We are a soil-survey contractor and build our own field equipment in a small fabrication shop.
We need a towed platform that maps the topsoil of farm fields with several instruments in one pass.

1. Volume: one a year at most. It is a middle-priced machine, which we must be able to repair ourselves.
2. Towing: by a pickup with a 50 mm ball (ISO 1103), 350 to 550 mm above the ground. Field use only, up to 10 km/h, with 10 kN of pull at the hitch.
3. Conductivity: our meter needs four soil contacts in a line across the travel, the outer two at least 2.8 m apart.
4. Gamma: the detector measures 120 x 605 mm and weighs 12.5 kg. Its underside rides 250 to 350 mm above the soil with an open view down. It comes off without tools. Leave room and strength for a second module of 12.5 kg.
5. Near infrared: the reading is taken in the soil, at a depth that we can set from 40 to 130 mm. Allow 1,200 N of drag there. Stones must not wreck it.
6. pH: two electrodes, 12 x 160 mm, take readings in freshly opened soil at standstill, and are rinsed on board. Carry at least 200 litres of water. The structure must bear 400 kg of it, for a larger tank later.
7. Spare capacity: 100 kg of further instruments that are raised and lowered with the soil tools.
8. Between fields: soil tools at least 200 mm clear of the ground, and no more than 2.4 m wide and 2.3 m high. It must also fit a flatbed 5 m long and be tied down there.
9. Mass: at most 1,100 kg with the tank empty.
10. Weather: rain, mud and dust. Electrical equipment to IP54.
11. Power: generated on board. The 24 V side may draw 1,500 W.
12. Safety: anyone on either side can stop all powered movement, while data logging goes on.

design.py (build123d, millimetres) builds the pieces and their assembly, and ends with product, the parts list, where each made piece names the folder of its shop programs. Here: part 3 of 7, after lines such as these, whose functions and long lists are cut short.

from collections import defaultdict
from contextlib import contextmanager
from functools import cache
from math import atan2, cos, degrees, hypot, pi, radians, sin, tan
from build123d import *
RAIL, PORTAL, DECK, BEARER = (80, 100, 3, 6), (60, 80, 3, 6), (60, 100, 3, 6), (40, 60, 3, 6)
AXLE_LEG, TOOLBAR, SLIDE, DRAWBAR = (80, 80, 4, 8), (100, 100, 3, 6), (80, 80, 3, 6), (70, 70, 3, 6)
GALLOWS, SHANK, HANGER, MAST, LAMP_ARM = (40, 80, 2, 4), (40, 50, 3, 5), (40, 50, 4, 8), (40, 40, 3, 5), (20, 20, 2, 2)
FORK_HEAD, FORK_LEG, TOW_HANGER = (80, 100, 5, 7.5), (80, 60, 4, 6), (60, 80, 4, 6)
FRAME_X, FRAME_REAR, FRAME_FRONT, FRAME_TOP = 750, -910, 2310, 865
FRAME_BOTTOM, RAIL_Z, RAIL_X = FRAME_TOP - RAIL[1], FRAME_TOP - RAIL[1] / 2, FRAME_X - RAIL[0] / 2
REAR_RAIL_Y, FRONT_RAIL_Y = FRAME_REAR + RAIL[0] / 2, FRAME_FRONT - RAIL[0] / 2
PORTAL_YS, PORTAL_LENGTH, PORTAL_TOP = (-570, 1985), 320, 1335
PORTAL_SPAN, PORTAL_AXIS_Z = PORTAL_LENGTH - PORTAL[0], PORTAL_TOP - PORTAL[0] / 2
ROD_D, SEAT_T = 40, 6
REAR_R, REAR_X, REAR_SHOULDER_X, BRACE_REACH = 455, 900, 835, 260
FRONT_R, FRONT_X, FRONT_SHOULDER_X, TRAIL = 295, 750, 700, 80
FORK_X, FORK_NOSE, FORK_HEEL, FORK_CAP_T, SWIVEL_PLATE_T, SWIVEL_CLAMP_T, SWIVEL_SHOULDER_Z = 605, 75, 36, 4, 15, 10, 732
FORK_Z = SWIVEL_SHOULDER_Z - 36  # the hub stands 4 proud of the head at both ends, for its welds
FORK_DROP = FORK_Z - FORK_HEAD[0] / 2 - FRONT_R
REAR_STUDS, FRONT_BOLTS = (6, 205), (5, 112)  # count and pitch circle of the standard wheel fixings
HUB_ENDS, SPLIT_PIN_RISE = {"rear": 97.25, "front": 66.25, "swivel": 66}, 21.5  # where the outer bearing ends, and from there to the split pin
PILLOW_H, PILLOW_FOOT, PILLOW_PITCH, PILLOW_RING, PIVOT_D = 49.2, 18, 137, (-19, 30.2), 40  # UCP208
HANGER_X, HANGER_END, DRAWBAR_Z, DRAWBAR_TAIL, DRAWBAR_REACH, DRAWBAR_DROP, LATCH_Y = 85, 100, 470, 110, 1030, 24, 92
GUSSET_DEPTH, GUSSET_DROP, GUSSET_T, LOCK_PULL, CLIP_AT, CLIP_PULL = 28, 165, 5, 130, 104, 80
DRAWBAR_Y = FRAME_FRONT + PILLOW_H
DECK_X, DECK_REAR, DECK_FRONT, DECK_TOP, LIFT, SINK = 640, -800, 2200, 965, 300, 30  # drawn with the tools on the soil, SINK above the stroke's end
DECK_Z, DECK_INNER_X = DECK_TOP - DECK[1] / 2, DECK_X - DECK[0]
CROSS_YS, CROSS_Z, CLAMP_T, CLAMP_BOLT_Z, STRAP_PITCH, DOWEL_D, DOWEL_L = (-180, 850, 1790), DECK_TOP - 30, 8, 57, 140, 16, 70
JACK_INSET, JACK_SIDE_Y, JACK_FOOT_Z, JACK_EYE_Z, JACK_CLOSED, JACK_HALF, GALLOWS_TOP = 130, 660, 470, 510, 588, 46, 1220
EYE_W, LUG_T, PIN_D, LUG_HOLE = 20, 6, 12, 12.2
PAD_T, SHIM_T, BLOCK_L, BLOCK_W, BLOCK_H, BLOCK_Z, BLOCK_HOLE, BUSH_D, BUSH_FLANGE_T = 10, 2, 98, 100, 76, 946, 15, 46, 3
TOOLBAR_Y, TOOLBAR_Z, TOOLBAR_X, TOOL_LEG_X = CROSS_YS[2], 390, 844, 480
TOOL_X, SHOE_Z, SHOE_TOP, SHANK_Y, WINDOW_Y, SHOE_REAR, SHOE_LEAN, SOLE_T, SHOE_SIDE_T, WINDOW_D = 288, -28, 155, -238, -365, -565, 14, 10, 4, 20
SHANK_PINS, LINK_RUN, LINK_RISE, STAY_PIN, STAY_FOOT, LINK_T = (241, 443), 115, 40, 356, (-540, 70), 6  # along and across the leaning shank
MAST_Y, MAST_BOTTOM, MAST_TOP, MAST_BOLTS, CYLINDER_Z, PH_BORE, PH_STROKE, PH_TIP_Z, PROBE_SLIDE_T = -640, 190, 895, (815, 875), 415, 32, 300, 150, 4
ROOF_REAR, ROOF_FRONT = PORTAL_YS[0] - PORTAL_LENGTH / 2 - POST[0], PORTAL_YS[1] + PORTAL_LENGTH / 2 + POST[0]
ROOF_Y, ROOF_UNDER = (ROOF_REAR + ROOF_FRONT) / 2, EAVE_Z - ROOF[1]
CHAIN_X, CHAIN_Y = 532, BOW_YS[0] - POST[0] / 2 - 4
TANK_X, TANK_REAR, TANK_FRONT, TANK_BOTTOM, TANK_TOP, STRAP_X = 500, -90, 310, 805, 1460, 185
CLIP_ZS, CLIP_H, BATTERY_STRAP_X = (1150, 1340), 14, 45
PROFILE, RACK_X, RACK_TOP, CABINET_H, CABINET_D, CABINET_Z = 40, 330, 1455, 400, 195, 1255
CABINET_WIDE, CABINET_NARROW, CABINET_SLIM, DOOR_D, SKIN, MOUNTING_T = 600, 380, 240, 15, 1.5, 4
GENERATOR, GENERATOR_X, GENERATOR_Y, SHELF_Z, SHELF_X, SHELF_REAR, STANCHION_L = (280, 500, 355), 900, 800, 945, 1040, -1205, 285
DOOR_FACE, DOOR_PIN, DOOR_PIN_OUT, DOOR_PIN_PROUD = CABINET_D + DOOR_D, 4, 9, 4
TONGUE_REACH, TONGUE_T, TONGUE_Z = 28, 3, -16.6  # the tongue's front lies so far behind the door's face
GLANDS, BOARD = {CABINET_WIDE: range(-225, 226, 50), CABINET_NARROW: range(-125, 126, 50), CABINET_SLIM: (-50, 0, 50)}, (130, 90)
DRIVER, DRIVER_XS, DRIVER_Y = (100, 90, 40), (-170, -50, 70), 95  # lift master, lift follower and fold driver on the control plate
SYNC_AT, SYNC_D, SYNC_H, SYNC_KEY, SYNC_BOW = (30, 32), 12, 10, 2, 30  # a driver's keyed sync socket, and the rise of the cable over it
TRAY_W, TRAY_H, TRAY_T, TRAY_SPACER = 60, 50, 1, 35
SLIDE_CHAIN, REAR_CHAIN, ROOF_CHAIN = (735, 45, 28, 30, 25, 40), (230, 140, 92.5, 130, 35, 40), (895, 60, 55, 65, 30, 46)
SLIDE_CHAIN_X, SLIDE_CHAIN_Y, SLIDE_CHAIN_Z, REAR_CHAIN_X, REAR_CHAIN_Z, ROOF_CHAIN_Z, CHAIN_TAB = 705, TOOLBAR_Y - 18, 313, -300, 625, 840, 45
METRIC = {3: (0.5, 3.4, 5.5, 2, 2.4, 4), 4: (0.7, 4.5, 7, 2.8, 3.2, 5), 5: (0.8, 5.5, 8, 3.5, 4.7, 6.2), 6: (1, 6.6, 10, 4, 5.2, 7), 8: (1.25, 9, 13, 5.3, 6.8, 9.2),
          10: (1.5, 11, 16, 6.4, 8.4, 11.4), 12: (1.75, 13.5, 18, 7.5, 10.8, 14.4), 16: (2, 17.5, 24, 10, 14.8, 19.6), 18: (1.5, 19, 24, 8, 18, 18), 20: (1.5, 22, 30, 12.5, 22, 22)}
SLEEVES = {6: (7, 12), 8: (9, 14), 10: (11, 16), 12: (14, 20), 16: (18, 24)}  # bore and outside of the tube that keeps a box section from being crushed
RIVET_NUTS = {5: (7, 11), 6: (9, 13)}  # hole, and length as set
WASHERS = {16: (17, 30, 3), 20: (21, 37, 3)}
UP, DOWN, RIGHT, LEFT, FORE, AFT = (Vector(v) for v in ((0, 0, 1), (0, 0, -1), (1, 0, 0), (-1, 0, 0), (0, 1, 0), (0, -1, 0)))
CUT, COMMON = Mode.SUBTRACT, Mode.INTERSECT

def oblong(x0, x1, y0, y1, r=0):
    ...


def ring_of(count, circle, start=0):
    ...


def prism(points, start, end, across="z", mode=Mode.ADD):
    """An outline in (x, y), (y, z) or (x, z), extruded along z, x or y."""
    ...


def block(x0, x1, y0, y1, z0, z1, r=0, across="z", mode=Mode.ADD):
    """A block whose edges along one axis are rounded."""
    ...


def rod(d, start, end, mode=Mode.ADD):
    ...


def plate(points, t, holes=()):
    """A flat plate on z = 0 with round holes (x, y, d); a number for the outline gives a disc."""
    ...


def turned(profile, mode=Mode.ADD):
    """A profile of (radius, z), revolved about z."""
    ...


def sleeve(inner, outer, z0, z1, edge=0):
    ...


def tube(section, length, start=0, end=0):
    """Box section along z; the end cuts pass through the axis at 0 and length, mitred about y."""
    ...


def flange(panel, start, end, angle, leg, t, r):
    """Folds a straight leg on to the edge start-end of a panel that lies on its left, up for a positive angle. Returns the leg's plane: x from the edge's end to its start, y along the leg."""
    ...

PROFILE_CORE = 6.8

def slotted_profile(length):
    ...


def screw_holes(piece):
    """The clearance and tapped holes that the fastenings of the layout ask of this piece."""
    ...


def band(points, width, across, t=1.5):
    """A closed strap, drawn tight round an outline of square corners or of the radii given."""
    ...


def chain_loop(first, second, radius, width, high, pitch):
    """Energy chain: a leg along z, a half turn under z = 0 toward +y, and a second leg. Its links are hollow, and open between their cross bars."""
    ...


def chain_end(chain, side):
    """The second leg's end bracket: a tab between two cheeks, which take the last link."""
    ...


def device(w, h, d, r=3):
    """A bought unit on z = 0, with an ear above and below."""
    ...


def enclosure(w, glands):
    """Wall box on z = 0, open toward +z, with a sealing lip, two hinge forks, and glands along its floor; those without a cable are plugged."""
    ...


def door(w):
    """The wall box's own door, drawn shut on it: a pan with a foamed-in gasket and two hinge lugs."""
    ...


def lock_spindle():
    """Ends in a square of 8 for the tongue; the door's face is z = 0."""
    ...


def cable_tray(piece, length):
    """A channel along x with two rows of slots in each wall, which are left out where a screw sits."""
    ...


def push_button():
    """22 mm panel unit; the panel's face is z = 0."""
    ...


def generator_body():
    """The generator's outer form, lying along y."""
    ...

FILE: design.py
@cache
def make_compressor():
    with BuildPart() as p:
        block(-55, 55, -95, 95, 0, 14, 10)
        rod(92, (0, -95, 58), (0, 95, 58))
        for k in range(6):
            block(-36, 36, 18, 90, 104 + 12 * k, 110 + 12 * k, 10)
        rod(50, (0, 54, 90), (0, 54, 170))
        screw_holes("Compressor")
    return p.part


@cache
def make_air_accumulator():
    with BuildPart() as p:
        turned([(0, 0), (28, 0), (28, 18), (65, 24, 35), (65, 100), (68, 100), (68, 110), (65, 110), (65, 190, 42), (12, 196), (12, 212), (0, 212)])
        screw_holes("Air accumulator")
    return p.part


@cache
def make_battery_tray():
    with BuildPart() as p:
        plate(oblong(-94, 94, -210, 210), 3)
        for s in (1, -1):
            flange(Plane.XY, (s * 94, -s * 210), (s * 94, s * 210), -90, 30, 3, 3)
        block(BATTERY_STRAP_X - 16, BATTERY_STRAP_X + 16, 32, 38, 0, 3, 2, mode=CUT)
        screw_holes("Battery tray")
    return p.part


@cache
def make_battery_box():
    with BuildPart() as p:
        block(-90, 90, -115, 115, 0, 190, 10)
        block(-98, 98, -122, 122, 190, 228, 12)
    return p.part


@cache
def make_battery_cross_strap():
    # Round the box and its tray
    with BuildPart() as p:
        band([(-100, -36), (100, -36), (100, -6), (98, 228), (-98, 228), (-100, -6)], 25, "y")
    return p.part


@cache
def make_battery_end_strap():
    # Over the other strap, and through the tray's slot
    with BuildPart() as p:
        band([(-120, -3), (122, -3), (122, 229.5), (-122, 229.5), (-122, 190)], 25, "x")
    return p.part


@cache
def make_generator_tray():
    """Bolted on the right rail, and pushed in first until the ends of its flanges bear on the rail's side."""
    with BuildPart() as p:
        plate(oblong(FRAME_X - RAIL[0] + 5 - GENERATOR_X, 150, -257, 257), 4)
        block(-GENERATOR[0] / 2 - 6, -GENERATOR[0] / 2, -16, 16, 0, 4, 2, mode=CUT)
        for s in (1, -1):
            flange(Plane.XY, (s * 150 if s > 0 else FRAME_X - GENERATOR_X, s * 257), (FRAME_X - GENERATOR_X if s > 0 else 150, s * 257), -90, 32, 4, 4)
        screw_holes("Generator tray")
    return p.part


@cache
def make_generator_shell():
    with BuildPart() as p:
        generator_body()
        w, l, h = GENERATOR
        block(-w, w, 55 - l / 2, l / 2 - 55, 70, h, mode=COMMON)
        prism([(-165, h - 8), (165, h - 8), (112, h + 62, 25), (-112, h + 62, 25)], -30, 30, "x")
        prism([(-105, h, 4), (105, h, 4), (85, h + 36, 12), (-85, h + 36, 12)], -30, 30, "x", CUT)
        block(w / 2 - 12, w, 95, 165, 150, 250, 20, "x", CUT)
        rod(50, (w / 2 - 9, 130, 108), (w, 130, 108), CUT)
        for k in range(4):
            block(w / 2 - 8, w, -170, -125, 205 + 16 * k, 212 + 16 * k, mode=CUT)
    return p.part


@cache
def make_generator_base():
    """Pan, feet and both louvred end covers."""
    with BuildPart() as p:
        generator_body()
        w, l, h = GENERATOR
        block(-w, w, 55 - l / 2, l / 2 - 55, 70, h, mode=CUT)
        for s in (1, -1):
            with Locations([(x, s * (l / 2 - 14), 170 + 15 * k) for x in (-45, 45) for k in range(9)]):
                Box(82, 36, 8, mode=CUT)
            rod(36, (0, s * (l / 2 + 6), 232), (0, s * (l / 2 - 34), 232))
            rod(26, (0, s * (l / 2 + 6), 232), (0, s * (l / 2 - 25), 232), CUT)
            for x in (-95, 95):
                rod(40, (x, s * 165, 0), (x, s * 165, 14))
    return p.part


@cache
def make_generator_strap():
    """It passes under the handle and through the tray."""
    with BuildPart() as p:
        w, l, h = GENERATOR
        band([(-w / 2, -4), (w / 2 + 10, -4), (w / 2 + 10, 0), (w / 2, h - 110, 200), (w / 2 - 22, h, 45), (22 - w / 2, h, 45), (-w / 2, h - 110, 200)], 25, "y")
    return p.part


# ---------------------------------------------------------------- Racks, cabinets and what they hold


@cache
def make_rack_upright():
    with BuildPart() as p:
        slotted_profile(RACK_TOP - DECK_TOP)
        screw_holes("Rack upright")
    return p.part


@cache
def make_rack_rail():
    with BuildPart() as p:
        slotted_profile(CROSS_YS[2] - CROSS_YS[1] - 20 - PROFILE)
        screw_holes("Rack rail")
    return p.part


@cache
def make_rack_bar():
    with BuildPart() as p:
        slotted_profile(2 * RACK_X + PROFILE)
        screw_holes("Rack bar")
    return p.part


@cache
def make_module_base():
    with BuildPart() as p:
        slotted_profile(900)
        screw_holes("Module base")
    return p.part


@cache
def make_module_upright():
    with BuildPart() as p:
        slotted_profile(RACK_TOP - DECK_TOP - PROFILE)
        screw_holes("Module upright")
    return p.part


@cache
def make_tall_module_upright():
    with BuildPart() as p:
        slotted_profile(1570 - DECK_TOP - PROFILE)
        screw_holes("Tall module upright")
    return p.part


@cache
def make_monitor_mast():
    with BuildPart() as p:
        slotted_profile(ROOF_UNDER - FRAME_TOP)
    return p.part


@cache
def make_shelf_upright():
    with BuildPart() as p:
        slotted_profile(385)
        screw_holes("Shelf upright")
    return p.part


@cache
def make_shelf_stanchion():
    with BuildPart() as p:
        slotted_profile(STANCHION_L)
        screw_holes("Shelf stanchion")
    return p.part


@cache
def make_shelf_inner_rail():
    with BuildPart() as p:
        slotted_profile(ROOF_REAR - PROFILE - SHELF_REAR)
        screw_holes("Shelf inner rail")
    return p.part


@cache
def make_shelf_outer_rail():
    with BuildPart() as p:
        slotted_profile(ROOF_REAR - SHELF_REAR)
        screw_holes("Shelf outer rail")
    return p.part


@cache
def make_shelf_bar():
    with BuildPart() as p:
        slotted_profile(SHELF_X - PROFILE / 2 - FRAME_X)
        screw_holes("Shelf bar")
    return p.part


@cache
def make_profile_cap():
    # The peg's ribs stand 0.2 proud and crush in the profile's core; it is drawn as it sits
    with BuildPart() as p:
        block(-PROFILE / 2, PROFILE / 2, -PROFILE / 2, PROFILE / 2, 0, 4, 2)
        sleeve(0, PROFILE_CORE + 0.06, -10, 0)
    return p.part


@cache
def make_slot_nut():
    with BuildPart() as p:
        prism([(-3.9, -1), (3.9, -1), (3.9, -4.3), (7.5, -4.3), (7.5, -7), (5, -10.3), (-5, -10.3), (-7.5, -7), (-7.5, -4.3), (-3.9, -4.3)], -11, 11, "x")
        rod(8, (0, 0, -11), (0, 0, 0), CUT)
    return p.part


@cache
def make_shelf_gusset():
    with BuildPart() as p:
        plate([(18, -20, 5), (18, 130, 5), (-20, 130, 5), (-165, 18, 5), (-165, -20, 5)], 4, [(-80, 0, 18)])
        screw_holes("Shelf gusset")
    return p.part


@cache
def make_shelf_plate():
    with BuildPart() as p:
        plate(oblong(0, SHELF_X + 20 - FRAME_X + PROFILE, 0, 350, 4), 3)
        screw_holes("Shelf plate")
    return p.part


@cache
def make_laptop_base():
    """The hinge lies along y at x = 8."""
    with BuildPart() as p:
        block(0, 221, -150, 150, 0, 24, 10)
        block(34, 148, -138, 138, 22, 24, mode=CUT)
        block(160, 208, -42, 42, 23, 24, mode=CUT)
        rod(26, (8, -135, 30), (8, 135, 30))
    return p.part


@cache
def make_laptop_keys():
    with BuildPart() as p:
        block(34, 148, -138, 138, 22, 23.5)
        with Locations((91, 0, 24.5)), GridLocations(19, 19.5, 6, 14):
            Box(15, 15.5, 2)
    return p.part


@cache
def make_laptop_lid():
    with BuildPart() as p:
        block(-9, 9, -150, 150, 13, 238, 10, "x")
        block(7, 9, -130, 130, 50, 218, mode=CUT)
    return p.part

@cache
def make_laptop_screen():
    with BuildPart() as p:
        block(7, 8.5, -128.5, 128.5, 51.5, 216.5)
    return p.part


@cache
def make_laptop_strap():
    with BuildPart() as p:
        band([(SHELF_REAR, SHELF_Z - 20), (SHELF_REAR + 375, SHELF_Z - 20), (SHELF_REAR + 375, SHELF_Z + 21), (SHELF_REAR + 327, SHELF_Z + 47), (SHELF_REAR + 23, SHELF_Z + 47), (SHELF_REAR, SHELF_Z + 23)], 10, "x", 1)
    return p.part


@cache
def make_wide_cabinet():
    with BuildPart() as p:
        enclosure(CABINET_WIDE, GLANDS[CABINET_WIDE])
        screw_holes("Wide cabinet")
    return p.part


@cache
def make_computer_cabinet():
    with BuildPart() as p:
        enclosure(CABINET_WIDE, GLANDS[CABINET_WIDE])
        screw_holes("Computer cabinet")
    return p.part


@cache
def make_narrow_cabinet():
    with BuildPart() as p:
        enclosure(CABINET_NARROW, GLANDS[CABINET_NARROW])
        screw_holes("Narrow cabinet")
    return p.part


@cache
def make_mains_cabinet():
    with BuildPart() as p:
        enclosure(CABINET_NARROW, GLANDS[CABINET_NARROW])
        screw_holes("Mains cabinet")
    return p.part


@cache
def make_optics_cabinet():
    with BuildPart() as p:
        enclosure(CABINET_NARROW, GLANDS[CABINET_NARROW])
        screw_holes("Optics cabinet")
    return p.part


@cache
def make_slim_cabinet():
    with BuildPart() as p:
        enclosure(CABINET_SLIM, GLANDS[CABINET_SLIM])
        screw_holes("Slim cabinet")
    return p.part


@cache
def make_wide_door():
    with BuildPart() as p:
        door(CABINET_WIDE)
        screw_holes("Wide door")
    return p.part


@cache
def make_control_door():
    with BuildPart() as p:
        door(CABINET_WIDE)
        screw_holes("Control door")
    return p.part


@cache
def make_narrow_door():
    with BuildPart() as p:
        door(CABINET_NARROW)
        screw_holes("Narrow door")
    return p.part


@cache
def make_mains_door():
    with BuildPart() as p:
        door(CABINET_NARROW)
        block(-153, -109, -12, 72, DOOR_FACE, DOOR_FACE + 3, 3)  # cover plate
        screw_holes("Mains door")
    return p.part


@cache
def make_slim_door():
    with BuildPart() as p:
        door(CABINET_SLIM)
        screw_holes("Slim door")
    return p.part


@cache
def make_door_handle():
    with BuildPart() as p:
        block(-80, 80, -12, 12, 0, 34, 10, "y")
        block(-58, 58, -12, 12, 0, 22, mode=CUT)
        screw_holes("Door handle")
    return p.part


@cache
def make_door_lock():
    with BuildPart() as p:
        turned([(8.6, 4), (12, 4), (14, 0), (11, 0), (11, -14), (8, -14), (8, TONGUE_Z + 0.1), (6.1, TONGUE_Z + 0.1), (6.1, 0), (8.6, 0)])
    return p.part


@cache
def make_lock_insert():
    with BuildPart() as p:
        lock_spindle()
        with Locations((0, 0, 4)):
            Box(3, 13, 5, mode=CUT)
        screw_holes("Lock insert")
    return p.part


@cache
def make_lock_wing():
    with BuildPart() as p:
        lock_spindle()
        turned([(0, 4), (8.5, 4), (8.5, 4.5), (19, 4.5), (17, 14, 3), (0, 14)])
        block(-16, 16, -4, 4, 14, 30, 3)
        screw_holes("Lock wing")
    return p.part


@cache
def make_lock_tongue():
    # Turns behind the box's lip
    with BuildPart() as p:
        plate(oblong(-9, 9, -9, TONGUE_REACH, 6), TONGUE_T)
        block(-4.05, 4.05, -4.05, 4.05, 0, TONGUE_T, mode=CUT)
    return p.part


@cache
def make_door_pin():
    # Knurled at its ends
    with BuildPart() as p:
        sleeve(0, DOOR_PIN, -14, 14, 0.5)
    return p.part


@cache
def make_door_terminal():
    # Gathers a door's wires into one loom
    with BuildPart() as p:
        device(200, 24, 30)
        screw_holes("Door terminal")
    return p.part


@cache
def make_double_button():
    with BuildPart() as p:
        block(-15, 15, -28, 28, 0, 8, 14.5)
        turned([(0, 0), (11, 0), (11, -14), (9.5, -14), (9.5, -45), (0, -45)])
    return p.part


@cache
def make_control_plate():
    with BuildPart() as p:
        plate(oblong(28 - CABINET_WIDE / 2, CABINET_WIDE / 2 - 28, -160, 160, 5), MOUNTING_T)
        screw_holes("Control plate")
    return p.part


@cache
def make_computer_plate():
    with BuildPart() as p:
        plate(oblong(28 - CABINET_WIDE / 2, CABINET_WIDE / 2 - 28, -160, 160, 5), MOUNTING_T)
        screw_holes("Computer plate")
    return p.part


@cache
def make_mains_plate():
    with BuildPart() as p:
        plate(oblong(28 - CABINET_NARROW / 2, CABINET_NARROW / 2 - 28, -160, 160, 5), MOUNTING_T)
        screw_holes("Mains plate")
    return p.part


@cache
def make_signal_plate():
    with BuildPart() as p:
        plate(oblong(28 - CABINET_NARROW / 2, CABINET_NARROW / 2 - 28, -160, 160, 5), MOUNTING_T)
        screw_holes("Signal plate")
    return p.part


@cache
def make_optics_plate():
    with BuildPart() as p:
        plate(oblong(28 - CABINET_NARROW / 2, CABINET_NARROW / 2 - 28, -160, 160, 5), MOUNTING_T)
        screw_holes("Optics plate")
    return p.part


@cache
def make_green_button():
    with BuildPart() as p:
        block(-11, 11, -10, 10, 8, 12, 7)
    return p.part


@cache
def make_red_button():
    with BuildPart() as p:
        block(-11, 11, -10, 10, 8, 12, 7)
    return p.part


@cache
def make_pilot_lamp():
    with BuildPart() as p:
        push_button()
    return p.part


@cache
def make_panel_meter():
    with BuildPart() as p:
        push_button()
        turned([(0, 0), (30, 0), (30, 14, 2), (25, 14), (25, 12), (0, 12)])
    return p.part


@cache
def make_white_lamp():
    with BuildPart() as p:
        push_button()
    return p.part


@cache
def make_green_lamp():
    with BuildPart() as p:
        push_button()
    return p.part


@cache
def make_red_lamp():
    with BuildPart() as p:
        push_button()
    return p.part


@cache
def make_blue_button():
    with BuildPart() as p:
        push_button()
    return p.part


@cache
def make_main_switch():
    with BuildPart() as p:
        push_button()
        block(-3, 3, -14, 14, 11, 26, 2)
    return p.part


@cache
def make_isolator_knob():
    with BuildPart() as p:
        push_button()
        turned([(0, 11), (8, 11), (8, 20), (20, 20), (20, 38, 6), (0, 38)])
    return p.part


@cache
def make_button_nut():
    with BuildPart() as p:
        sleeve(22, 30, 0, 7)
    return p.part


@cache
def make_motor_driver():
    with BuildPart() as p:
        device(*DRIVER)
        rod(SYNC_D, (*SYNC_AT, DRIVER[2]), (*SYNC_AT, DRIVER[2] + SYNC_H))
        with Locations((*SYNC_AT, DRIVER[2] + SYNC_H)), Locations((0, SYNC_D / 2)):
            Box(SYNC_KEY, SYNC_KEY, SYNC_H, mode=CUT)
        screw_holes("Motor driver")
    return p.part


@cache
def make_safety_relay():
    with BuildPart() as p:
        device(45, 90, 110)
        screw_holes("Safety relay")
    return p.part


@cache
def make_drive_contactor():
    with BuildPart() as p:
        device(60, 90, 85)
        screw_holes("Drive contactor")
    return p.part


@cache
def make_relay_terminal():
    with BuildPart() as p:
        device(50, 50, 40)
        screw_holes("Relay terminal")
    return p.part


@cache
def make_fuse_block():
    # One blade fuse for each branch
    with BuildPart() as p:
        device(70, 70, 40)
        screw_holes("Fuse block")
    return p.part


@cache
def make_power_supply():
    with BuildPart() as p:
        device(125, 125, 125)
        screw_holes("Power supply")
    return p.part


@cache
def make_mains_protection():
    with BuildPart() as p:
        device(108, 90, 70)
        screw_holes("Mains protection")
    return p.part


@cache
def make_computer():
    with BuildPart() as p:
        device(220, 160, 60)
        with Locations((0, 0, 60)), GridLocations(14, 1, 15, 1):
            Box(7, 170, 24, mode=CUT)
        screw_holes("Computer")
    return p.part


@cache
def make_conductivity_meter():
    with BuildPart() as p:
        device(160, 120, 60)
        screw_holes("Conductivity meter")
    return p.part


@cache
def make_terminal_rail():
    with BuildPart() as p:
        device(160, 60, 60)
        screw_holes("Terminal rail")
    return p.part


@cache
def make_serial_splitter():
    with BuildPart() as p:
        device(140, 90, 35)
        screw_holes("Serial splitter")
    return p.part


@cache
def make_lamp_supply():
    with BuildPart() as p:
        device(140, 110, 60)
        screw_holes("Lamp supply")
    return p.part


@cache
def make_probe_box():
    with BuildPart() as p:
        device(190, 240, 110, 10)
        screw_holes("Probe box")
    return p.part


@cache
def make_valve_block():
    with BuildPart() as p:
        device(210, 90, 70)
        screw_holes("Valve block")
    return p.part


@cache
def make_output_board():
    # Switches pump, compressor relay, valves and signal lamps
    with BuildPart() as p:
        plate(oblong(0, BOARD[0], -BOARD[1], 0), 1.6)
        screw_holes("Output board")
    return p.part


@cache
def make_board_spacer():
    with BuildPart() as p:
        sleeve(3, 4.2, 0, 14)
    return p.part


@cache
def make_cabinet_fan():
    with BuildPart() as p:
        block(-70, 70, -90, 90, 0, 55, 4)
        block(-10, 10, -106, 106, 0, 3, 4)
        for d in (36, 60, 84, 108):
            turned(oblong(d / 2, d / 2 + 6, 49, 55), CUT)
        screw_holes("Cabinet fan")
    return p.part


@cache
def make_outlet_filter():
    # Under the cabinet's floor
    with BuildPart() as p:
        device(70, 90, 14)
        with Locations((0, 0, 14)), GridLocations(1, 12, 1, 6):
            Box(56, 6, 8, mode=CUT)
        screw_holes("Outlet filter")
    return p.part


@cache
def make_spectrometer_case():
    with BuildPart() as p:
        block(-200, 200, -245, 245, 0, 405)
        fillet(edges(), 28)
        block(-206, 206, -251, 251, 302, 324, 30)
        for x in (-110, 0, 110):
            block(x - 22, x + 22, -200, 200, 397, 405, mode=CUT)
        screw_holes("Spectrometer case")
    return p.part


@cache
def make_module_plate():
    with BuildPart() as p:
        plate(oblong(-232, 232, -280, 280, 6), 4, [(x, y, 12) for x in (-5, 45) for y in (258, 205)])
        for x in (-105, 150):
            for y in (232, 130):
                block(x - 62, x + 62, y - 28, y + 28, 0, 4, 26, mode=CUT)
        screw_holes("Module plate")
    return p.part


# ---------------------------------------------------------------- Cable trays and fittings


@cache
def make_front_side_tray():
    with BuildPart() as p:
        cable_tray("Front side tray", (DECK_FRONT - DECK_REAR) / 2)
        screw_holes("Front side tray")
    return p.part


@cache
def make_rear_side_tray():
    with BuildPart() as p:
        cable_tray("Rear side tray", (DECK_FRONT - DECK_REAR) / 2)
        screw_holes("Rear side tray")
    return p.part


@cache
def make_end_tray():
    with BuildPart() as p:
        cable_tray("End tray", 2 * DECK_INNER_X)
        screw_holes("End tray")
    return p.part


@cache
def make_front_end_tray():
    with BuildPart() as p:
        cable_tray("Front end tray", 2 * DECK_INNER_X)
        screw_holes("Front end tray")
    return p.part


@cache
def make_frame_tray():
    with BuildPart() as p:
        cable_tray("Frame tray", 1100)
        screw_holes("Frame tray")
    return p.part


@cache
def make_tray_spacer():
    with BuildPart() as p:
        sleeve(6.6, 25, 0, TRAY_SPACER)
        screw_holes("Tray spacer")
    return p.part


@cache
def make_low_tray_spacer():
    with BuildPart() as p:
        sleeve(6.6, 25, 0, 20)
        screw_holes("Low tray spacer")
    return p.part


@cache
def make_stop_box():
    with BuildPart() as p:
        block(-36, 36, -38, 38, 0, 55, 7)
        block(-52, 52, -9, 9, 0, 3, 4)
        screw_holes("Stop box")
    return p.part


@cache
def make_stop_button():
    with BuildPart() as p:
        turned([(0, 55), (12, 55), (12, 68), (20, 68), (20, 82, 6), (0, 84)])
    return p.part


@cache
def make_junction_box():
    with BuildPart() as p:
        block(-36, 36, -30, 30, 0, 50, 8)
        block(-52, 52, -9, 9, 0, 3, 4)
        screw_holes("Junction box")
    return p.part


@cache
def make_camera():
    with BuildPart() as p:
        block(-52, 52, -9, 9, 0, 3, 4)
        block(-14, 14, -9, 9, 3, 60, 4)
        middle, look = Vector(0, 16, 75), Vector(0, -0.8, 0.6)
        rod(62, middle - look * 45, middle + look * 65)
        rod(50, middle + look * 55, middle + look * 65, CUT)
        rod(8, (18, 36, 60), (18, 135, 75))
        screw_holes("Camera")
    return p.part


@cache
def make_rear_chain():
    """It hangs from the rear rail, and turns up to the lift frame."""
    with BuildPart() as p:
        chain_loop(*REAR_CHAIN)
        for x in (-45, 45):
            block(x - 9, x + 9, -17.5, 17.5, REAR_CHAIN[0] - 34, REAR_CHAIN[0] - 10)
        screw_holes("Rear chain")
    return p.part


@cache
def make_rear_chain_end():
    with BuildPart() as p:
        chain_end(REAR_CHAIN, -1)
        screw_holes("Rear chain end")
    return p.part


@cache
def make_rear_chain_lug():
    # Holds the chain's moving end under the lift frame's rear rail
    with BuildPart() as p:
        half, high = REAR_CHAIN[3] / 2, DECK_TOP - DECK[1] - REAR_CHAIN_Z - REAR_CHAIN[1]
        plate([(-half, 0, 4), (half, 0, 4), (half, CHAIN_TAB, 4), (25, high), (-half, high)], 4)
        screw_holes("Rear chain lug")
    return p.part


@cache
def make_beacon_base():
    """Foot, stem and cap."""
    with BuildPart() as p:
        turned([(0, 0), (22, 0), (35, 16), (35, 38), (6, 38), (6, 146), (35, 146), (35, 158, 4), (0, 158)])
        screw_holes("Beacon base")
    return p.part


@cache
def make_beacon_amber():
    with BuildPart() as p:
        sleeve(12, 70, 38, 92, 1.5)
    return p.part


@cache
def make_beacon_red():
    with BuildPart() as p:
        sleeve(12, 70, 92, 146, 1.5)
    return p.part


@cache
def make_beacon_bracket():
    with BuildPart() as p:
        plate([(8, -18), (66, -18, 8), (66, 18, 8), (8, 18)], 4)
        flange(Plane.XY, (8, 18), (8, -18), -90, 55, 4, 4)
        screw_holes("Beacon bracket")
    return p.part


@cache
def make_lamp_hinge():
    """The axis is z, and the post's face lies at x = -25."""
    with BuildPart() as p:
        block(-25, -20, -20, 20, -42, 42, 5, "x")
        for z in (-22, 10.2):
            prism([(-20, -12), (12, -12, 11), (12, 12, 11), (-20, 12)], z, z + 11.8)
        rod(8, (0, 0, -12), (0, 0, 12))
        block(-20, 28, -16, -10, -12, 12)
        block(-22, -10, 16, 34, -10, 10)
        screw_holes("Lamp hinge")
    return p.part


@cache
def make_lamp_hinge_leaf():
    with BuildPart() as p:
        sleeve(8.1, 19.6, -10, 10)
        block(5, 36, -10, 10, -10, 10)
        block(5, 9, -10, 10, -10, 10, mode=CUT)
        block(4.5, 10, -6, 6, -10, 10)
        block(36, 80, -7.9, 7.9, -7.9, 7.9, 1, "x")
        screw_holes("Lamp hinge leaf")
    return p.part


@cache
def make_lamp_arm():
    with BuildPart() as p:
        tube(LAMP_ARM, 470)
        screw_holes("Lamp arm")
    return p.part


@cache
def make_extinguisher_holder():
    with BuildPart() as p:
        plate([(6, -18), (80, -18, 8), (80, 18, 8), (6, 18)], 3)
        flange(Plane.XY, (6, 18), (6, -18), -90, 55, 3, 3)
        screw_holes("Extinguisher holder")
    return p.part


@cache
def make_extinguisher():
    with BuildPart() as p:
        turned([(0, 0), (40, 0, 6), (40, 290, 18), (18, 305), (0, 305)])
    return p.part


@cache
def make_extinguisher_head():
    with BuildPart() as p:
        sleeve(0, 62, 305, 345, 5)
        prism([(-15, 345), (-15, 362, 5), (62, 358, 10), (78, 255, 4), (62, 255, 4), (46, 332), (20, 332)], -11, 11, "y")
    return p.part


@cache
def make_extinguisher_strap():
    with BuildPart() as p:
        band([(-20, 80, 3), (-52, -40, 39.5), (52, -40, 39.5), (20, 80, 3)], 16, "z")
    return p.part


@cache
def make_monitor_plate():
    """The four inner holes are VESA 100."""
    with BuildPart() as p:
        plate(oblong(-152, 152, -70, 70, 6), 4)
        screw_holes("Monitor plate")
    return p.part


@cache
def make_monitor():
    with BuildPart() as p:
        block(-62, 62, -62, 62, 0, 8, 5)
        block(-185, 185, -140, 140, 8, 58, 8)
        block(-160, 160, -118, 118, 55, 58, mode=CUT)
        screw_holes("Monitor")
    return p.part


@cache
def make_monitor_screen():
    with BuildPart() as p:
        block(-158.5, 158.5, -116.5, 116.5, 55, 57)
    return p.part


@cache
def make_keyboard_tray():
    with BuildPart() as p:
        plate(oblong(-160, 160, 0, 45), 3)
        flange(Plane.XY, (-160, 0), (160, 0), 55, 190, 3, 3)
        screw_holes("Keyboard tray")
    return p.part


@cache
def make_keyboard():
    with BuildPart() as p:
        block(-170, 170, -80, 80, 0, 14, 10)
        with Locations((0, -22, 15)), GridLocations(20, 20, 16, 5):
            Box(16, 16, 2)
        screw_holes("Keyboard")
    return p.part


# ---------------------------------------------------------------- Layout: every copy, in the order of assembly

PLACES, HOLES, THREADS = defaultdict(list), defaultdict(dict), defaultdict(list)
BODIES, JOINS, JOINTS, STOPS, LOOPS, SPRINGS, BENDS, DRIVES, ORDER = {"frame": []}, [], [], [], [], [], [], [], []
STEP_OF, FASTENERS, EARTH = {}, {}, {}
now = {"base": Location(), "body": "frame", "steps": ORDER}
STANDARDS = {"Bolt": "ISO4017", "Cap screw": "ISO4762", "Button screw": "ISO7380", "Countersunk screw": "ISO10642", "Lock nut": "ISO10511", "Nut": "ISO4032", "Washer": "ISO7089"}
SPECIALS = {"Wheel stud": ("knurled press-in wheel stud M18 x 1.5 x 45", 1.5, -12), "Wheel nut": ("cone-seat wheel nut M18 x 1.5", 1.5, -2),  # name, pitch, start of the thread
            "Wheel bolt": ("cone-seat wheel bolt M12 x 1.5 x 20", 1.5, -4), "Castle nut": ("castle nut DIN 935 M20 x 1.5", 1.5, 0)}


def at(x, y, z, z_dir=UP, x_dir=None):
    """A place: where a piece's origin lies, and where its z and x point."""
    x_dir = x_dir or (FORE if abs(z_dir.X) > 0.9 else RIGHT - z_dir * z_dir.X)
    return Plane(origin=(x, y, z), x_dir=x_dir, z_dir=z_dir).location


def side_plate(x0, x1, y=0, z=0):
    """The place of a plate that is drawn in (y, z) and lies between x0 and x1."""
    return at(min(x0, x1), y, z, RIGHT, FORE)


def numbers(v):
    return [round(c, 4) + 0.0 for c in v]


def point(p, base=None):
    return ((base or now["base"]) * Location(Vector(p))).position


def way(v, base=None):
    return point(v, base) - point((0, 0, 0), base)


@contextmanager
def within(base=Location(), body=None):
    """What follows is placed in this frame, and moves with this body."""
    before = now["base"], now["body"]
    now["base"], now["body"] = now["base"] * base, body or now["body"]
    yield
    now["base"], now["body"] = before


def step(copies, come, travel):
    entry = {"put": copies}
    if now["steps"]:
        entry |= {"path": [numbers(way(move)) for move in come]} if isinstance(come, list) else {"from": numbers(way(come)), "travel": travel}
    now["steps"].append(entry)
    return entry


@contextmanager
def aside(name, come=UP, travel=200):
    """What follows is built on the bench, and goes in as one."""
    before, now["steps"] = now["steps"], []
    yield
    name = f"{name} {len(STEP_OF)}"
    before.append({"group": name, "steps": now["steps"]})
    now["steps"] = before
    step(["@" + name], come, travel)


def copy_of(piece, place, body=None):
    PLACES[piece].append(now["base"] * place)
    name = f"{piece}-{len(PLACES[piece])}"
    BODIES.setdefault(body or now["body"], []).append(name)
    STEP_OF[name] = None
    return name


def join(name, **joins):
    JOINS.extend([name, other, how] for how, others in joins.items() for other in ([others] if isinstance(others, str) else others))


def put(piece, place=Location(), come=UP, travel=100, **joins):
    """One copy, the way it comes from, and what it is joined to."""
    name = copy_of(piece, place)
    STEP_OF[name] = now["steps"], step([name], come, travel)
    join(name, **joins)
    return name


def tie(piece, place, round_):
    name = copy_of(piece, place)
    now["steps"].append({"put": [name], "in_place": "tied"})
    join(name, tie=round_)


def hang(piece, place, end_body):
    """An energy chain is one bought unit: its links, and the end bracket that goes with another body."""
    names = [copy_of(piece, place), copy_of(piece + " end", place, end_body)]
    now["steps"].append({"put": names, "in_place": "threaded"})
    return names


def put_all(piece, places, come=UP, travel=100, **joins):
    names = [copy_of(piece, place) for place in places]
    step(names, come, travel)
    for name in names:
        join(name, **joins)
    return names


def put_unit(parts, place=Location(), come=UP, travel=100):
    """The parts of one bought unit: piece, (piece, body) or (piece, body, its place in the unit)."""
    parts = [(part,) if isinstance(part, str) else part for part in parts]
    names = [copy_of(part[0], place * part[2] if len(part) > 2 else place, *part[1:2]) for part in parts]
    step(names, come, travel)
    return names


def place_of(name):
    piece, _, number = name.rpartition("-")
    return piece, PLACES[piece][int(number) - 1]


def hole(name, start, along, d, depth, kind="plain", pitch=None):
    """Notes a hole in the piece of this copy: plain, countersunk, tapped through or tapped blind."""
    piece, place = place_of(name)
    start, along = point(point(start), place.inverse()), way(way(along), place.inverse())
    key = tuple(round(c, 2) + 0.0 for c in start), tuple(numbers(along)), d
    if key not in HOLES[piece] and kind in ("tapped", "blind"):
        THREADS[piece].append({"male": False, "d": d, "pitch": pitch or METRIC[d][0], "from": list(key[0]), "to": numbers(Vector(key[0]) + along * depth)})
    HOLES[piece][key] = depth, kind


def fastener(kind, d, length=None):
    name = f"{kind} M{d}" + f"x{length}" * bool(length)
    FASTENERS[name] = kind, d, length
    return name


def nuts(d, seats, out, kind="Lock nut", path=None, thread=0):
    return put_all(fastener(kind, d), [at(*seat, out) for seat in seats], path or out, max(2.5 * d, thread + 3))


def washer(d, seat, out, travel=45):
    return put(fastener("Washer", d), at(*seat, out), out, travel)


def slot_nut(profile, seat, out):
    """Slides a nut into the slot under this seat, on the bench, before its profile goes in."""
    piece, place = place_of(profile)
    steps, entry = STEP_OF[profile]
    if entry["put"] == [profile]:
        steps.insert(next(k for k, e in enumerate(steps) if e is entry), {"group": profile + " with nuts", "steps": [{"put": [profile]}, {"put": [], "from": numbers(way(DOWN, place)), "travel": 0}]})
        entry["put"] = [f"@{profile} with nuts"]
    sliding = next(e for e in steps if e.get("group") == profile + " with nuts")["steps"][1]
    sliding["put"].append(copy_of("Slot nut", at(*seat, out, way(way(UP, place), now["base"].inverse()))))
    sliding["travel"] = max(sliding["travel"], round(point(point(seat), place.inverse()).Z) + 30)


def brings(entry, name):
    return name in entry.get("put", ()) or any(brings(inner, name) for inner in entry.get("steps", ()))


def fit_into(tube_, piece, places, come, travel, covers, **joins):
    """Sleeves or rivet nuts go into their tube just before what covers them, or on the bench if that is there first."""
    names, steps = put_all(piece, places, come, travel, **joins), now["steps"]
    entry = steps.pop()
    turn = lambda name: next(k for k, e in enumerate(steps) if brings(e, name))
    later = [turn(name) for name in covers if turn(name) > turn(tube_)]
    if later or not covers:
        steps.insert(min(later, default=len(steps)), entry)
    else:
        bench, own = STEP_OF[tube_]
        bench.insert(next(k for k, e in enumerate(bench) if e is own) + 1, entry)
    return names


def crush_sleeves(d, heads, out, covers, path, tube_, section, side, size=None):
    """Each enters a box section on the side of the head (1) or of the nut (-1), and bears on the inside of the far wall."""
    place, outside = place_of(tube_)[1], SLEEVES[size or d][1]
    across = way(way(out), place.inverse())
    width, wall = section[abs(across.Y) > 0.5], section[2]
    mouths = [head + out * (side * width / 2 - point(point(head), place.inverse()).dot(across)) for head in heads]
    for mouth in mouths:
        hole(tube_, mouth, -out * side, outside + 0.5, wall + 0.01)
    fit_into(tube_, f"Crush sleeve {outside}x{width - wall}", [at(*mouth, -out * side) for mouth in mouths], path or out * side, width, covers)


def fasten(kind, d, length, heads, out, through, grip, into=None, wall=None, slot=None, rivet=None, sleeved=(), path=None, nut_path=None, clear=None):
    """Screws whose heads bear at these points. They pass through a grip, and end in a piece (through its wall, or blind), in a slot nut, a rivet nut or a lock nut.
    Those without a lock nut go in with medium threadlocker."""
    heads, pitch, clear, through = [Vector(head) for head in heads], METRIC[d][0], clear or METRIC[d][1], [through] if isinstance(through, str) else through
    for tube_ in sleeved:
        crush_sleeves(d, heads, out, [name for name in through if name != tube_[0]], path, *tube_)
    if rivet:
        for head in heads:
            hole(rivet, head - out * grip, -out, RIVET_NUTS[d][0], 3.01)
        fit_into(rivet, f"Rivet nut M{d}", [at(*(head - out * grip), out) for head in heads], out, 15, through, stake=rivet)
    for head in heads:
        for k, name in enumerate(through):
            hole(name, head, -out, clear, grip + 0.01, "countersunk" if kind == "Countersunk screw" and not k else "plain")
        if into:
            hole(into, head - out * grip, -out, d, wall or length - grip + 2 * pitch, "tapped" if wall else "blind")
        if slot:
            slot_nut(slot, head - out * grip, out)
    screws = put_all(fastener(kind, d, length), [at(*head, out) for head in heads], path or out, length + 5)
    if not (into or slot or rivet):
        nuts(d, [head - out * grip for head in heads], -out, path=nut_path, thread=length - grip)
    return screws


def clinch_studs(sheet, seats, out, t):
    """Studs pressed in flush from behind; the seats lie on the sheet's front."""
    for seat in seats:
        hole(sheet, seat, -out, 5, t)
    put_all("Clinch stud", [at(*(Vector(seat) - out * t), out) for seat in seats], -out, 20, press=sheet)


def earth_point(name, on, seat, out, toward, t=None, nut_path=None):
    """A fastening of its own for a protective conductor: a stud in a sheet of this thickness, or a screw in a tube."""
    if t:
        clinch_studs(on, [seat], out, t)
    lug = put("Earth lug", at(*seat, out, toward), nut_path or out, 20)
    if t:
        nuts(5, [Vector(seat) + out], out, path=nut_path)
    else:
        fasten("Button screw", 5, 12, [Vector(seat) + out], out, lug, 1, rivet=on)
    EARTH[name] = [point(Vector(seat) + out * 2.5 + toward * reach) for reach in (16, 45)]


def pin(piece, head, out, grip, clip_from, travel=150, clip="E-clip"):
    """A headed pin, kept by an E-clip in its groove."""
    name = put(piece, at(*head, out), out, travel)
    return name, put(clip, at(*(Vector(head) - out * (grip + 0.52)), -out, -clip_from), clip_from, 25)


def joint(name, kind, on, where, axis, **more):
    JOINTS.append({"name": name, "type": kind, "on": on, "moves": name, "at": numbers(point(where)), "axis": numbers(way(axis)), **more})


def drawn(name):
    """Where a lock pin and its clip stand once they are pulled."""
    return {name + " clip": CLIP_PULL, name: LOCK_PULL}


def lock_pin(name, on, place):
    """A lock pin along z, and the R-clip that keeps it, which is pulled off along x."""
    with within(place, name):
        shank = put("Lock pin", travel=LOCK_PULL)
        joint(name, "slide", on, (0, 0, 0), UP, range=[0, LOCK_PULL], comes_out=True, after={name + " clip": CLIP_PULL})
        with within(Pos(0, 0, -CLIP_AT), name + " clip"):
            clip = put("R-clip", come=RIGHT, travel=CLIP_PULL)
            joint(name + " clip", "slide", name, (0, 0, 0), RIGHT, range=[0, CLIP_PULL], comes_out=True, holds_by=[clip, shank])
    BENDS.append([clip, shank])


SIDES = (("right", 1, RIGHT), ("left", -1, LEFT))


def rectangle_frame(right, left, rear, front, x, y0, y1, z):
    """Four mitred tubes on these centre lines."""
    a = put(right, at(x, y0, z, FORE, RIGHT))
    b = put(rear, at(-x, y0, z, RIGHT, AFT), AFT, weld=a)
    c = put(front, at(-x, y1, z, RIGHT, FORE), FORE, weld=a)
    return {1: a, -1: put(left, at(-x, y0, z, FORE, LEFT), LEFT, weld=[b, c]), "rear": b, "front": c}


def clevis(piece, eye, across, toward, on):
    """Two lugs that stand on a piece and point toward an actuator's eye."""
    return [put(piece, at(*(Vector(eye) + across * k), across, toward.cross(across)), toward, weld=on) for k in (EYE_W / 2 + 0.5, -EYE_W / 2 - 0.5 - LUG_T)]


# The four lift actuators: each frame's +y points out toward its rail
JACKS = {"front": Pos(0, FRAME_FRONT - RAIL[0] - JACK_INSET), "rear": Pos(0, FRAME_REAR + RAIL[0] + JACK_INSET) * Rot(Z=180),
         1: Pos(FRAME_X - RAIL[0] - JACK_INSET, JACK_SIDE_Y) * Rot(Z=-90), -1: Pos(RAIL[0] + JACK_INSET - FRAME_X, JACK_SIDE_Y) * Rot(Z=90)}
CLEVIS_GRIP = EYE_W + 1 + 2 * LUG_T
SHANK_FRAME = Pos(TOOL_X, SHANK_Y, -SHOE_Z) * Rot(X=SHOE_LEAN)

# The fixed frame is welded first
rails = rectangle_frame("Right rail", "Left rail", "Rear rail", "Front rail", RAIL_X, REAR_RAIL_Y, FRONT_RAIL_Y, RAIL_Z)
portal_heads, post_uprights, axle_legs, hangers, eyes = {}, {}, {}, {}, {}
for side, s, out in SIDES:
    x = s * RAIL_X
    for y, end in zip(PORTAL_YS, (AFT, FORE)):
        put("Rod seat", at(x, y, FRAME_TOP), weld=rails[s])
        inner = put("Portal upright", at(x, y - end.Y * PORTAL_SPAN / 2, FRAME_TOP, UP, -end), weld=rails[s])
        post_uprights[s, y] = put("Post upright", at(x, y + end.Y * PORTAL_SPAN / 2, FRAME_TOP, UP, end), weld=rails[s])
        portal_heads[s, y] = put("Portal head", at(x, y - PORTAL_SPAN / 2, PORTAL_AXIS_Z, FORE, UP), weld=[inner, post_uprights[s, y]])
        put("Rod seat", at(x, y, PORTAL_TOP - PORTAL[0] - SEAT_T), DOWN, weld=portal_heads[s, y])
    for end, y, toward in (("rear", FRAME_REAR, AFT), ("front", FRAME_FRONT, FORE)):
        eyes[s, end] = put("Lashing eye", at(s * (FRAME_X - 16) - 4 * toward.Y, y, RAIL_Z, RIGHT * toward.Y, toward), toward, weld=rails[end])
    leg = axle_legs[s] = put("Axle leg", at(x, 0, REAR_R - 60), DOWN, weld=rails[s])
    for end in (FORE, AFT):
        put("Axle brace", at(x, end.Y * AXLE_LEG[0] / 2, FRAME_BOTTOM - BRACE_REACH, (end + UP).normalized(), (end + DOWN).normalized()), end + DOWN, weld=[leg, rails[s]])
    put("Rear stub axle", at(s * REAR_SHOULDER_X, 0, REAR_R, out), out, weld=leg)
    hangers[s] = put("Drawbar hanger", at(s * HANGER_X, FRONT_RAIL_Y, DRAWBAR_Z - HANGER_END), DOWN, weld=rails["front"])
    for end in (FORE, AFT):
        for k in (-1, 1):
            middle = s * HANGER_X + k * (TOW_HANGER[0] / 2 - TOW_HANGER[3] - GUSSET_T / 2)
            put("Hanger gusset", at(middle - end.Y * GUSSET_T / 2, FRONT_RAIL_Y + end.Y * RAIL[0] / 2, FRAME_BOTTOM, RIGHT * end.Y, end), end, weld=[hangers[s], rails["front"]])
for side, s, out in SIDES:
    for face, k in ((out, -1), (out, 1), (-out, 1)):
        middle = k * (AXLE_LEG[1] / 2 - AXLE_LEG[3] - GUSSET_T / 2)
        put("Hanger gusset", at(s * RAIL_X + face.X * RAIL[0] / 2, middle + face.X * GUSSET_T / 2, FRAME_BOTTOM, AFT * face.X, face), face, weld=[axle_legs[s], rails[s]])
with within(Pos(0, DRAWBAR_Y, DRAWBAR_Z) * Rot(X=-DRAWBAR_DROP)):
    drawbar_stop = put("Drawbar stop", at(0, 5 - DRAWBAR_TAIL, DRAWBAR[1] / 2), AFT, weld=list(hangers.values()))
drawbar_rest = put("Drawbar rest", at(0, FRAME_FRONT, RAIL_Z, FORE), FORE, weld=rails["front"])
put_all("Drawbar latch", [side_plate(s * 40, s * 48, FRAME_FRONT, RAIL_Z) for s in (1, -1)], FORE, weld=rails["front"])
BEARER_YS = (TANK_REAR + 50, TANK_FRONT - 50)
bearers = [put("Tank bearer", at(RAIL[0] - FRAME_X, y, TANK_BOTTOM - BEARER[0] / 2, RIGHT, UP), DOWN, weld=[rails[1], rails[-1]]) for y in BEARER_YS]
for key, base in JACKS.items():
    with within(base), aside("actuator bracket", AFT):
        foot = put("Jack foot", at(0, 0, JACK_FOOT_Z))
        clevis("Clevis lug", (0, 0, JACK_EYE_Z), FORE, UP, foot)
        for s in (1, -1):
            put("Jack cheek", side_plate(s * JACK_HALF, s * (JACK_HALF + 4)), RIGHT * s, weld=[foot, rails[key]])


HUBS = {"rear": ("30208", "30206", "Rear hub seal", "Rear hub cap"), "front": ("30205", "30205", "Small hub seal", "Small hub cap"),
        "swivel": ("32008", "32006", "Swivel seal", "Swivel cap")}  # inner and outer bearing, seal and cap


def hub_on(name, carrier, hub, kind):
    """Fills a hub that stands along z: bearing and seal on the bench, then on to its axle. The castle nut sets the play, and the split pin keeps it."""
    (inner, outer, seal, cap), end = HUBS[kind], HUB_ENDS[kind]
    with aside("hub", UP):
        barrel = hub()
        cone, cup = put_unit([("Cone " + inner, carrier), "Cup " + inner], come=DOWN, travel=40)
        put(seal, come=DOWN, travel=20, press=barrel)
    join(cup, press=barrel)
    cone, cup = put_unit([("Cone " + outer, carrier), "Cup " + outer], at(0, 0, end, DOWN), travel=60)
    join(cup, press=barrel)
    with within(body=carrier):
        washer(20, (0, 0, end), UP)
        castle_nut, = nuts(20, [(0, 0, end + WASHERS[20][2])], UP, "Castle nut")
        put("Split pin", at(0, 0, end + SPLIT_PIN_RISE, UP, FORE), AFT, 40, stake=castle_nut)
    put(cap, travel=40, press=barrel)
    joint(name, "hinge", carrier, (0, 0, 0), UP)
    return barrel


# Rear wheels
WHEELS, made = [], {}
for side, s, out in SIDES:
    name = side + " rear wheel"
    with within(at(s * REAR_SHOULDER_X, 0, REAR_R, out), name):
        def rear_hub():
            barrel = put("Rear hub")
            for x, y in ring_of(*REAR_STUDS, 30):
                hole(barrel, (x, y, 58), UP, 18.45, 12)
            put_all(fastener("Wheel stud", 18, 45), [at(x, y, 58, DOWN) for x, y in ring_of(*REAR_STUDS, 30)], DOWN, press=barrel)
            return barrel
        hub_on(name, "frame", rear_hub, "rear")
        rim, tyre = put_unit(["Rear rim", "Rear tyre"], at(0, 0, REAR_X - REAR_SHOULDER_X), travel=300)
        nuts(18, [(x, y, 76) for x, y in ring_of(*REAR_STUDS, 30)], UP, "Wheel nut")
        WHEELS.append([name, tyre])

# Castors and front wheels
for side, s, out in SIDES:
    castor, name = side + " castor", side + " front wheel"
    with aside("swivel plate", DOWN):
        swivel = put("Swivel plate", at(s * FRONT_X, FRONT_RAIL_Y, FRAME_BOTTOM - SWIVEL_PLATE_T, UP, out))
        put("King pin", at(s * FRONT_X, FRONT_RAIL_Y, SWIVEL_SHOULDER_Z, DOWN), DOWN, weld=swivel)
    clamp = put("Swivel clamp", at(s * (FRONT_X - 180), FRONT_RAIL_Y, FRAME_TOP))
    fasten("Bolt", 10, 120, [(s * (FRONT_X - 180) + x, FRONT_RAIL_Y + y, FRAME_TOP + SWIVEL_CLAMP_T) for x in (-60, 60) for y in (-47, 47)], UP, clamp, SWIVEL_CLAMP_T + RAIL[1], swivel, SWIVEL_PLATE_T)
    swivel_axis = at(s * FRONT_X, FRONT_RAIL_Y, SWIVEL_SHOULDER_Z, DOWN)
    with within(swivel_axis, castor):
        def fork():
            with within(swivel_axis.inverse()):
                head = put("Fork head", at(s * (FRONT_X + FORK_NOSE), FRONT_RAIL_Y, FORK_Z, -out, UP))
                barrel = put("Swivel hub", swivel_axis, weld=head)
                down = Vector(0, -TRAIL, -FORK_DROP).normalized()
                leg = put("Fork leg", at(s * FORK_X, FRONT_RAIL_Y, FORK_Z - FORK_HEAD[0] / 2, down, down.cross(RIGHT)), DOWN, weld=head)
                for x, end in ((FRONT_X + FORK_NOSE, out), (FORK_X - FORK_HEEL, -out)):
                    put("Fork cap", at(s * x, FRONT_RAIL_Y, FORK_Z, end, UP), end, weld=head)
                put("Front stub axle", at(s * FRONT_SHOULDER_X, FRONT_RAIL_Y - TRAIL, FRONT_R, out), out, 130, weld=leg)
            return barrel
        hub_on(castor, "frame", fork, "swivel")
    with within(at(s * FRONT_SHOULDER_X, FRONT_RAIL_Y - TRAIL, FRONT_R, out), name):
        barrel = hub_on(name, castor, lambda: put("Small hub"), "front")
        rim, tyre = put_unit(["Front rim", "Front tyre"], at(0, 0, FRONT_X - FRONT_SHOULDER_X), travel=250)
        for x, y in ring_of(*FRONT_BOLTS):
            hole(barrel, (x, y, 50), DOWN, 12, 12, "tapped", 1.5)
        put_all(fastener("Wheel bolt", 12, 20), [at(x, y, 54) for x, y in ring_of(*FRONT_BOLTS)], UP, 30)
        WHEELS.append([name, tyre])

# Drawbar
with within(Pos(0, DRAWBAR_Y, DRAWBAR_Z)):
    with aside("drawbar", FORE), within(body="drawbar"):
        bar = put("Drawbar tube", at(0, -DRAWBAR_TAIL, 0, FORE))
        pivot = put("Drawbar pivot", at(0, 0, 0, RIGHT), RIGHT, 170, weld=bar)
        for side, s, out in SIDES:
            put("Drawbar collar", at(s * DRAWBAR[0] / 2, 0, 0, out), out)
        pillows = {s: put_unit([("Pillow block", "frame"), "Pillow ring"], at(s * HANGER_X, 0, 0, out, DOWN * s), out, 60) for side, s, out in SIDES}
        for s, (housing, ring) in pillows.items():
            join(ring, press=pivot)
        coupling = put("Ball coupling", at(0, DRAWBAR_REACH - 135, 0))
        fasten("Bolt", 12, 100, [(39, DRAWBAR_REACH - y, 0) for y in (175, 230)], RIGHT, [coupling, bar], 78, sleeved=[(bar, DRAWBAR, 1)])
        fasten("Bolt", 12, 100, [(DRAWBAR[0] / 2, DRAWBAR_REACH - y, 0) for y in range(330, 471, 70)], RIGHT, bar, DRAWBAR[0], sleeved=[(bar, DRAWBAR, 1)])
    for side, s, out in SIDES:
        backing = put("Hanger washer plate", at(s * HANGER_X, -PILLOW_H - TOW_HANGER[1], 0, AFT), AFT, 30)
        fasten("Bolt", 16, 130, [(s * HANGER_X, PILLOW_FOOT - PILLOW_H, k * PILLOW_PITCH / 2) for k in (-1, 1)], FORE, [pillows[s][0], hangers[s], backing], PILLOW_FOOT + TOW_HANGER[1] + 8, sleeved=[(hangers[s], TOW_HANGER, -1)])
    joint("drawbar", "hinge", "frame", (0, 0, 0), RIGHT, range=[-DRAWBAR_DROP, 90], holds_by="posed", after=drawn("drawbar pin"))
    STOPS += [{"joint": "drawbar", "at": -DRAWBAR_DROP, "between": [bar, drawbar_stop]}, {"joint": "drawbar", "at": 90, "between": [bar, drawbar_rest]}]

lock_pin("drawbar pin", "frame", at(48, FRAME_FRONT + LATCH_Y, RAIL_Z, RIGHT, FORE))

# Lift actuators, pinned to their brackets
for key, base in JACKS.items():
    with within(base):
        parts = put_unit(["Lift actuator housing", "Lift actuator tube", ("Lift actuator rod", "lift", Pos(0, 0, SINK)), "Lift actuator screw", "Lift actuator motor"], at(0, 0, JACK_EYE_Z), travel=400)
        pin("Clevis pin", (0, -CLEVIS_GRIP / 2, JACK_EYE_Z), AFT, CLEVIS_GRIP, RIGHT)
        DRIVES.append({"joint": "lift", "by": parts[1:3], "rated": 4500, "peak": 5800, "speed": 10, "brake": True})
joint("lift", "slide", "frame", (RAIL_X, PORTAL_YS[0], BLOCK_Z), UP, range=[-SINK, LIFT - SINK])

# The lift frame is welded on the bench and lowered into the fixed frame
with within(body="lift"):
    with aside("lift frame", UP, 1300):
        deck = rectangle_frame("Deck side rail", "Deck side rail", "Deck end rail", "Deck end rail", DECK_X - DECK[0] / 2, DECK_REAR + DECK[0] / 2, DECK_FRONT - DECK[0] / 2, DECK_Z)
        pads = {(s, y): put("Guide pad", at(s * DECK_X, y, BLOCK_Z, out), out, weld=deck[s]) for side, s, out in SIDES for y in PORTAL_YS}
        rear_tab = Vector(REAR_CHAIN_X, FRAME_REAR + 2 * REAR_CHAIN[2] - REAR_CHAIN[4], REAR_CHAIN_Z + REAR_CHAIN[1])
        roof_tab = Vector(CHAIN_X, CHAIN_Y - 2 * ROOF_CHAIN[2] - ROOF_CHAIN[4], ROOF_CHAIN_Z + ROOF_CHAIN[1])
        rear_lug = put("Rear chain lug", at(*rear_tab, AFT), DOWN, weld=deck["rear"])
        roof_lug = put("Roof chain lug", at(*(roof_tab + LEFT * ROOF_CHAIN[3] / 2), AFT), LEFT, weld=deck[1])
        for key, base in JACKS.items():
            with within(base):
                with aside("gallows"):
                    head = put("Gallows head", at(-100, 0, GALLOWS_TOP - PORTAL[0] / 2, RIGHT, UP))
                    clevis("Clevis lug", (0, 0, JACK_EYE_Z + JACK_CLOSED + SINK), FORE, DOWN, head)
                    uprights = {x: put("Gallows upright", at(x, 0, DECK_Z - 75), DOWN, weld=head) for x in (-80, 80)}
                for x, upright in uprights.items():
                    straps = [put("Gallows strap", at(x, y, DECK_Z, out), out) for y, out in ((40 + DECK[0], FORE), (-40, AFT))]
                    fasten("Bolt", 8, 170, [(x, -40 - CLAMP_T, DECK_Z + z) for z in (-CLAMP_BOLT_Z, CLAMP_BOLT_Z)], AFT, [upright, *straps], 80 + DECK[0] + 2 * CLAMP_T)
        cross, ends, long_tubes = [], [], {}
        for piece, y in zip(("Shoe cross tube", "Rack cross tube", "Tool cross tube"), CROSS_YS):
            with aside("cross tube"):
                cross.append(put(piece, at(CLAMP_T - DECK_INNER_X, y, CROSS_Z, RIGHT, FORE if piece == "Rack cross tube" else UP) if piece != "Shoe cross tube" else at(CLAMP_T - DECK_INNER_X, y, DECK_Z, RIGHT, FORE)))
                for side, s, out in SIDES:
                    place = at(s * (DECK_INNER_X - CLAMP_T), y, DECK_Z, out)
                    ends.append((place, put("Pinned plate" if y == TOOLBAR_Y else "Cross tube plate", place, out, weld=cross[-1]), deck[s]))
                if piece == "Shoe cross tube":
                    for x, long_tube in ((TOOL_X, "Tool carrier"), (-RACK_X, "Rack carrier")):
                        long_tubes[x] = put(long_tube, at(x, y - DECK[0] / 2, CROSS_Z, AFT), weld=cross[-1])
                        place = at(x, DECK_REAR + DECK[0] + CLAMP_T, DECK_Z, AFT)
                        ends.append((place, put("Cross tube plate", place, AFT, weld=long_tubes[x]), deck["rear"]))
                    mast_cheeks = [put("Mast cheek", side_plate(TOOL_X + s * 20, TOOL_X + s * 26, MAST_Y), out, weld=long_tubes[TOOL_X]) for side, s, out in SIDES]
                    with within(SHANK_FRAME):
                        shoe_cheeks = [put("Shoe cheek", side_plate(s * 20, s * 26, LINK_RUN), out, weld=long_tubes[TOOL_X]) for side, s, out in SIDES]
        for place, end_plate, rail in ends:  # the straps' bolts are tightened to 7 N m, which holds 7 kN at each end
            with within(place):
                for x in (-STRAP_PITCH / 2, STRAP_PITCH / 2):
                    if end_plate.startswith("Pinned"):
                        for name in (end_plate, rail):
                            hole(name, (x, 0, CLAMP_T + DECK[0]), DOWN, DOWEL_D, CLAMP_T + DECK[0])
                        put("Spring pin", at(x, 0, CLAMP_T + DECK[0], DOWN), UP, 80, press=[end_plate, rail])
                    strap = put("Deck strap", at(x, 0, CLAMP_T + DECK[0]))
                    fasten("Bolt", 8, 80, [(x, z, 2 * CLAMP_T + DECK[0]) for z in (-CLAMP_BOLT_Z, CLAMP_BOLT_Z)], UP, strap, CLAMP_T + DECK[0], end_plate, CLAMP_T)
    for base in JACKS.values():
        with within(base):
            pin("Clevis pin", (0, -CLEVIS_GRIP / 2, JACK_EYE_Z + JACK_CLOSED + SINK), AFT, CLEVIS_GRIP, RIGHT)
    for side, s, out in SIDES:
        for y in PORTAL_YS:
            shim = put("Guide shim", at(s * (DECK_X + PAD_T), y, BLOCK_Z, out), out)
            with aside("guide block", out):
                guide = put("Guide block", at(s * RAIL_X, y, BLOCK_Z - BLOCK_H / 2, UP, out))
                bush = put("Guide bush", at(s * RAIL_X, y, BLOCK_Z - BLOCK_H / 2, UP, out), press=guide)
                fasten("Button screw", 5, 12, [(s * RAIL_X + x, y, BLOCK_Z + BLOCK_H / 2 + BUSH_FLANGE_T) for x in (-30, 30)], UP, bush, BUSH_FLANGE_T, guide)
            seats = [Vector(s * (DECK_X + PAD_T + SHIM_T + BLOCK_L), y + dy, BLOCK_Z + dz) for dy in (-36, 36) for dz in (-24, 24)]
            put_all("Wide washer", [at(*seat, out) for seat in seats], out, 20)
            fasten("Cap screw", 8, 110, [seat + out * 2 for seat in seats], out, [guide, shim], BLOCK_L + SHIM_T + 2, pads[s, y], PAD_T, clear=BLOCK_HOLE)
            with within(body="frame"):
                put("Guide rod", at(s * RAIL_X, y, FRAME_TOP), UP, 480)
                cap = put("Rod cap", at(s * RAIL_X, y, PORTAL_TOP))
                fasten("Button screw", 6, 16, [(s * RAIL_X, y + dy, PORTAL_TOP + 4) for dy in (-33, 33)], UP, cap, 4, rivet=portal_heads[s, y])
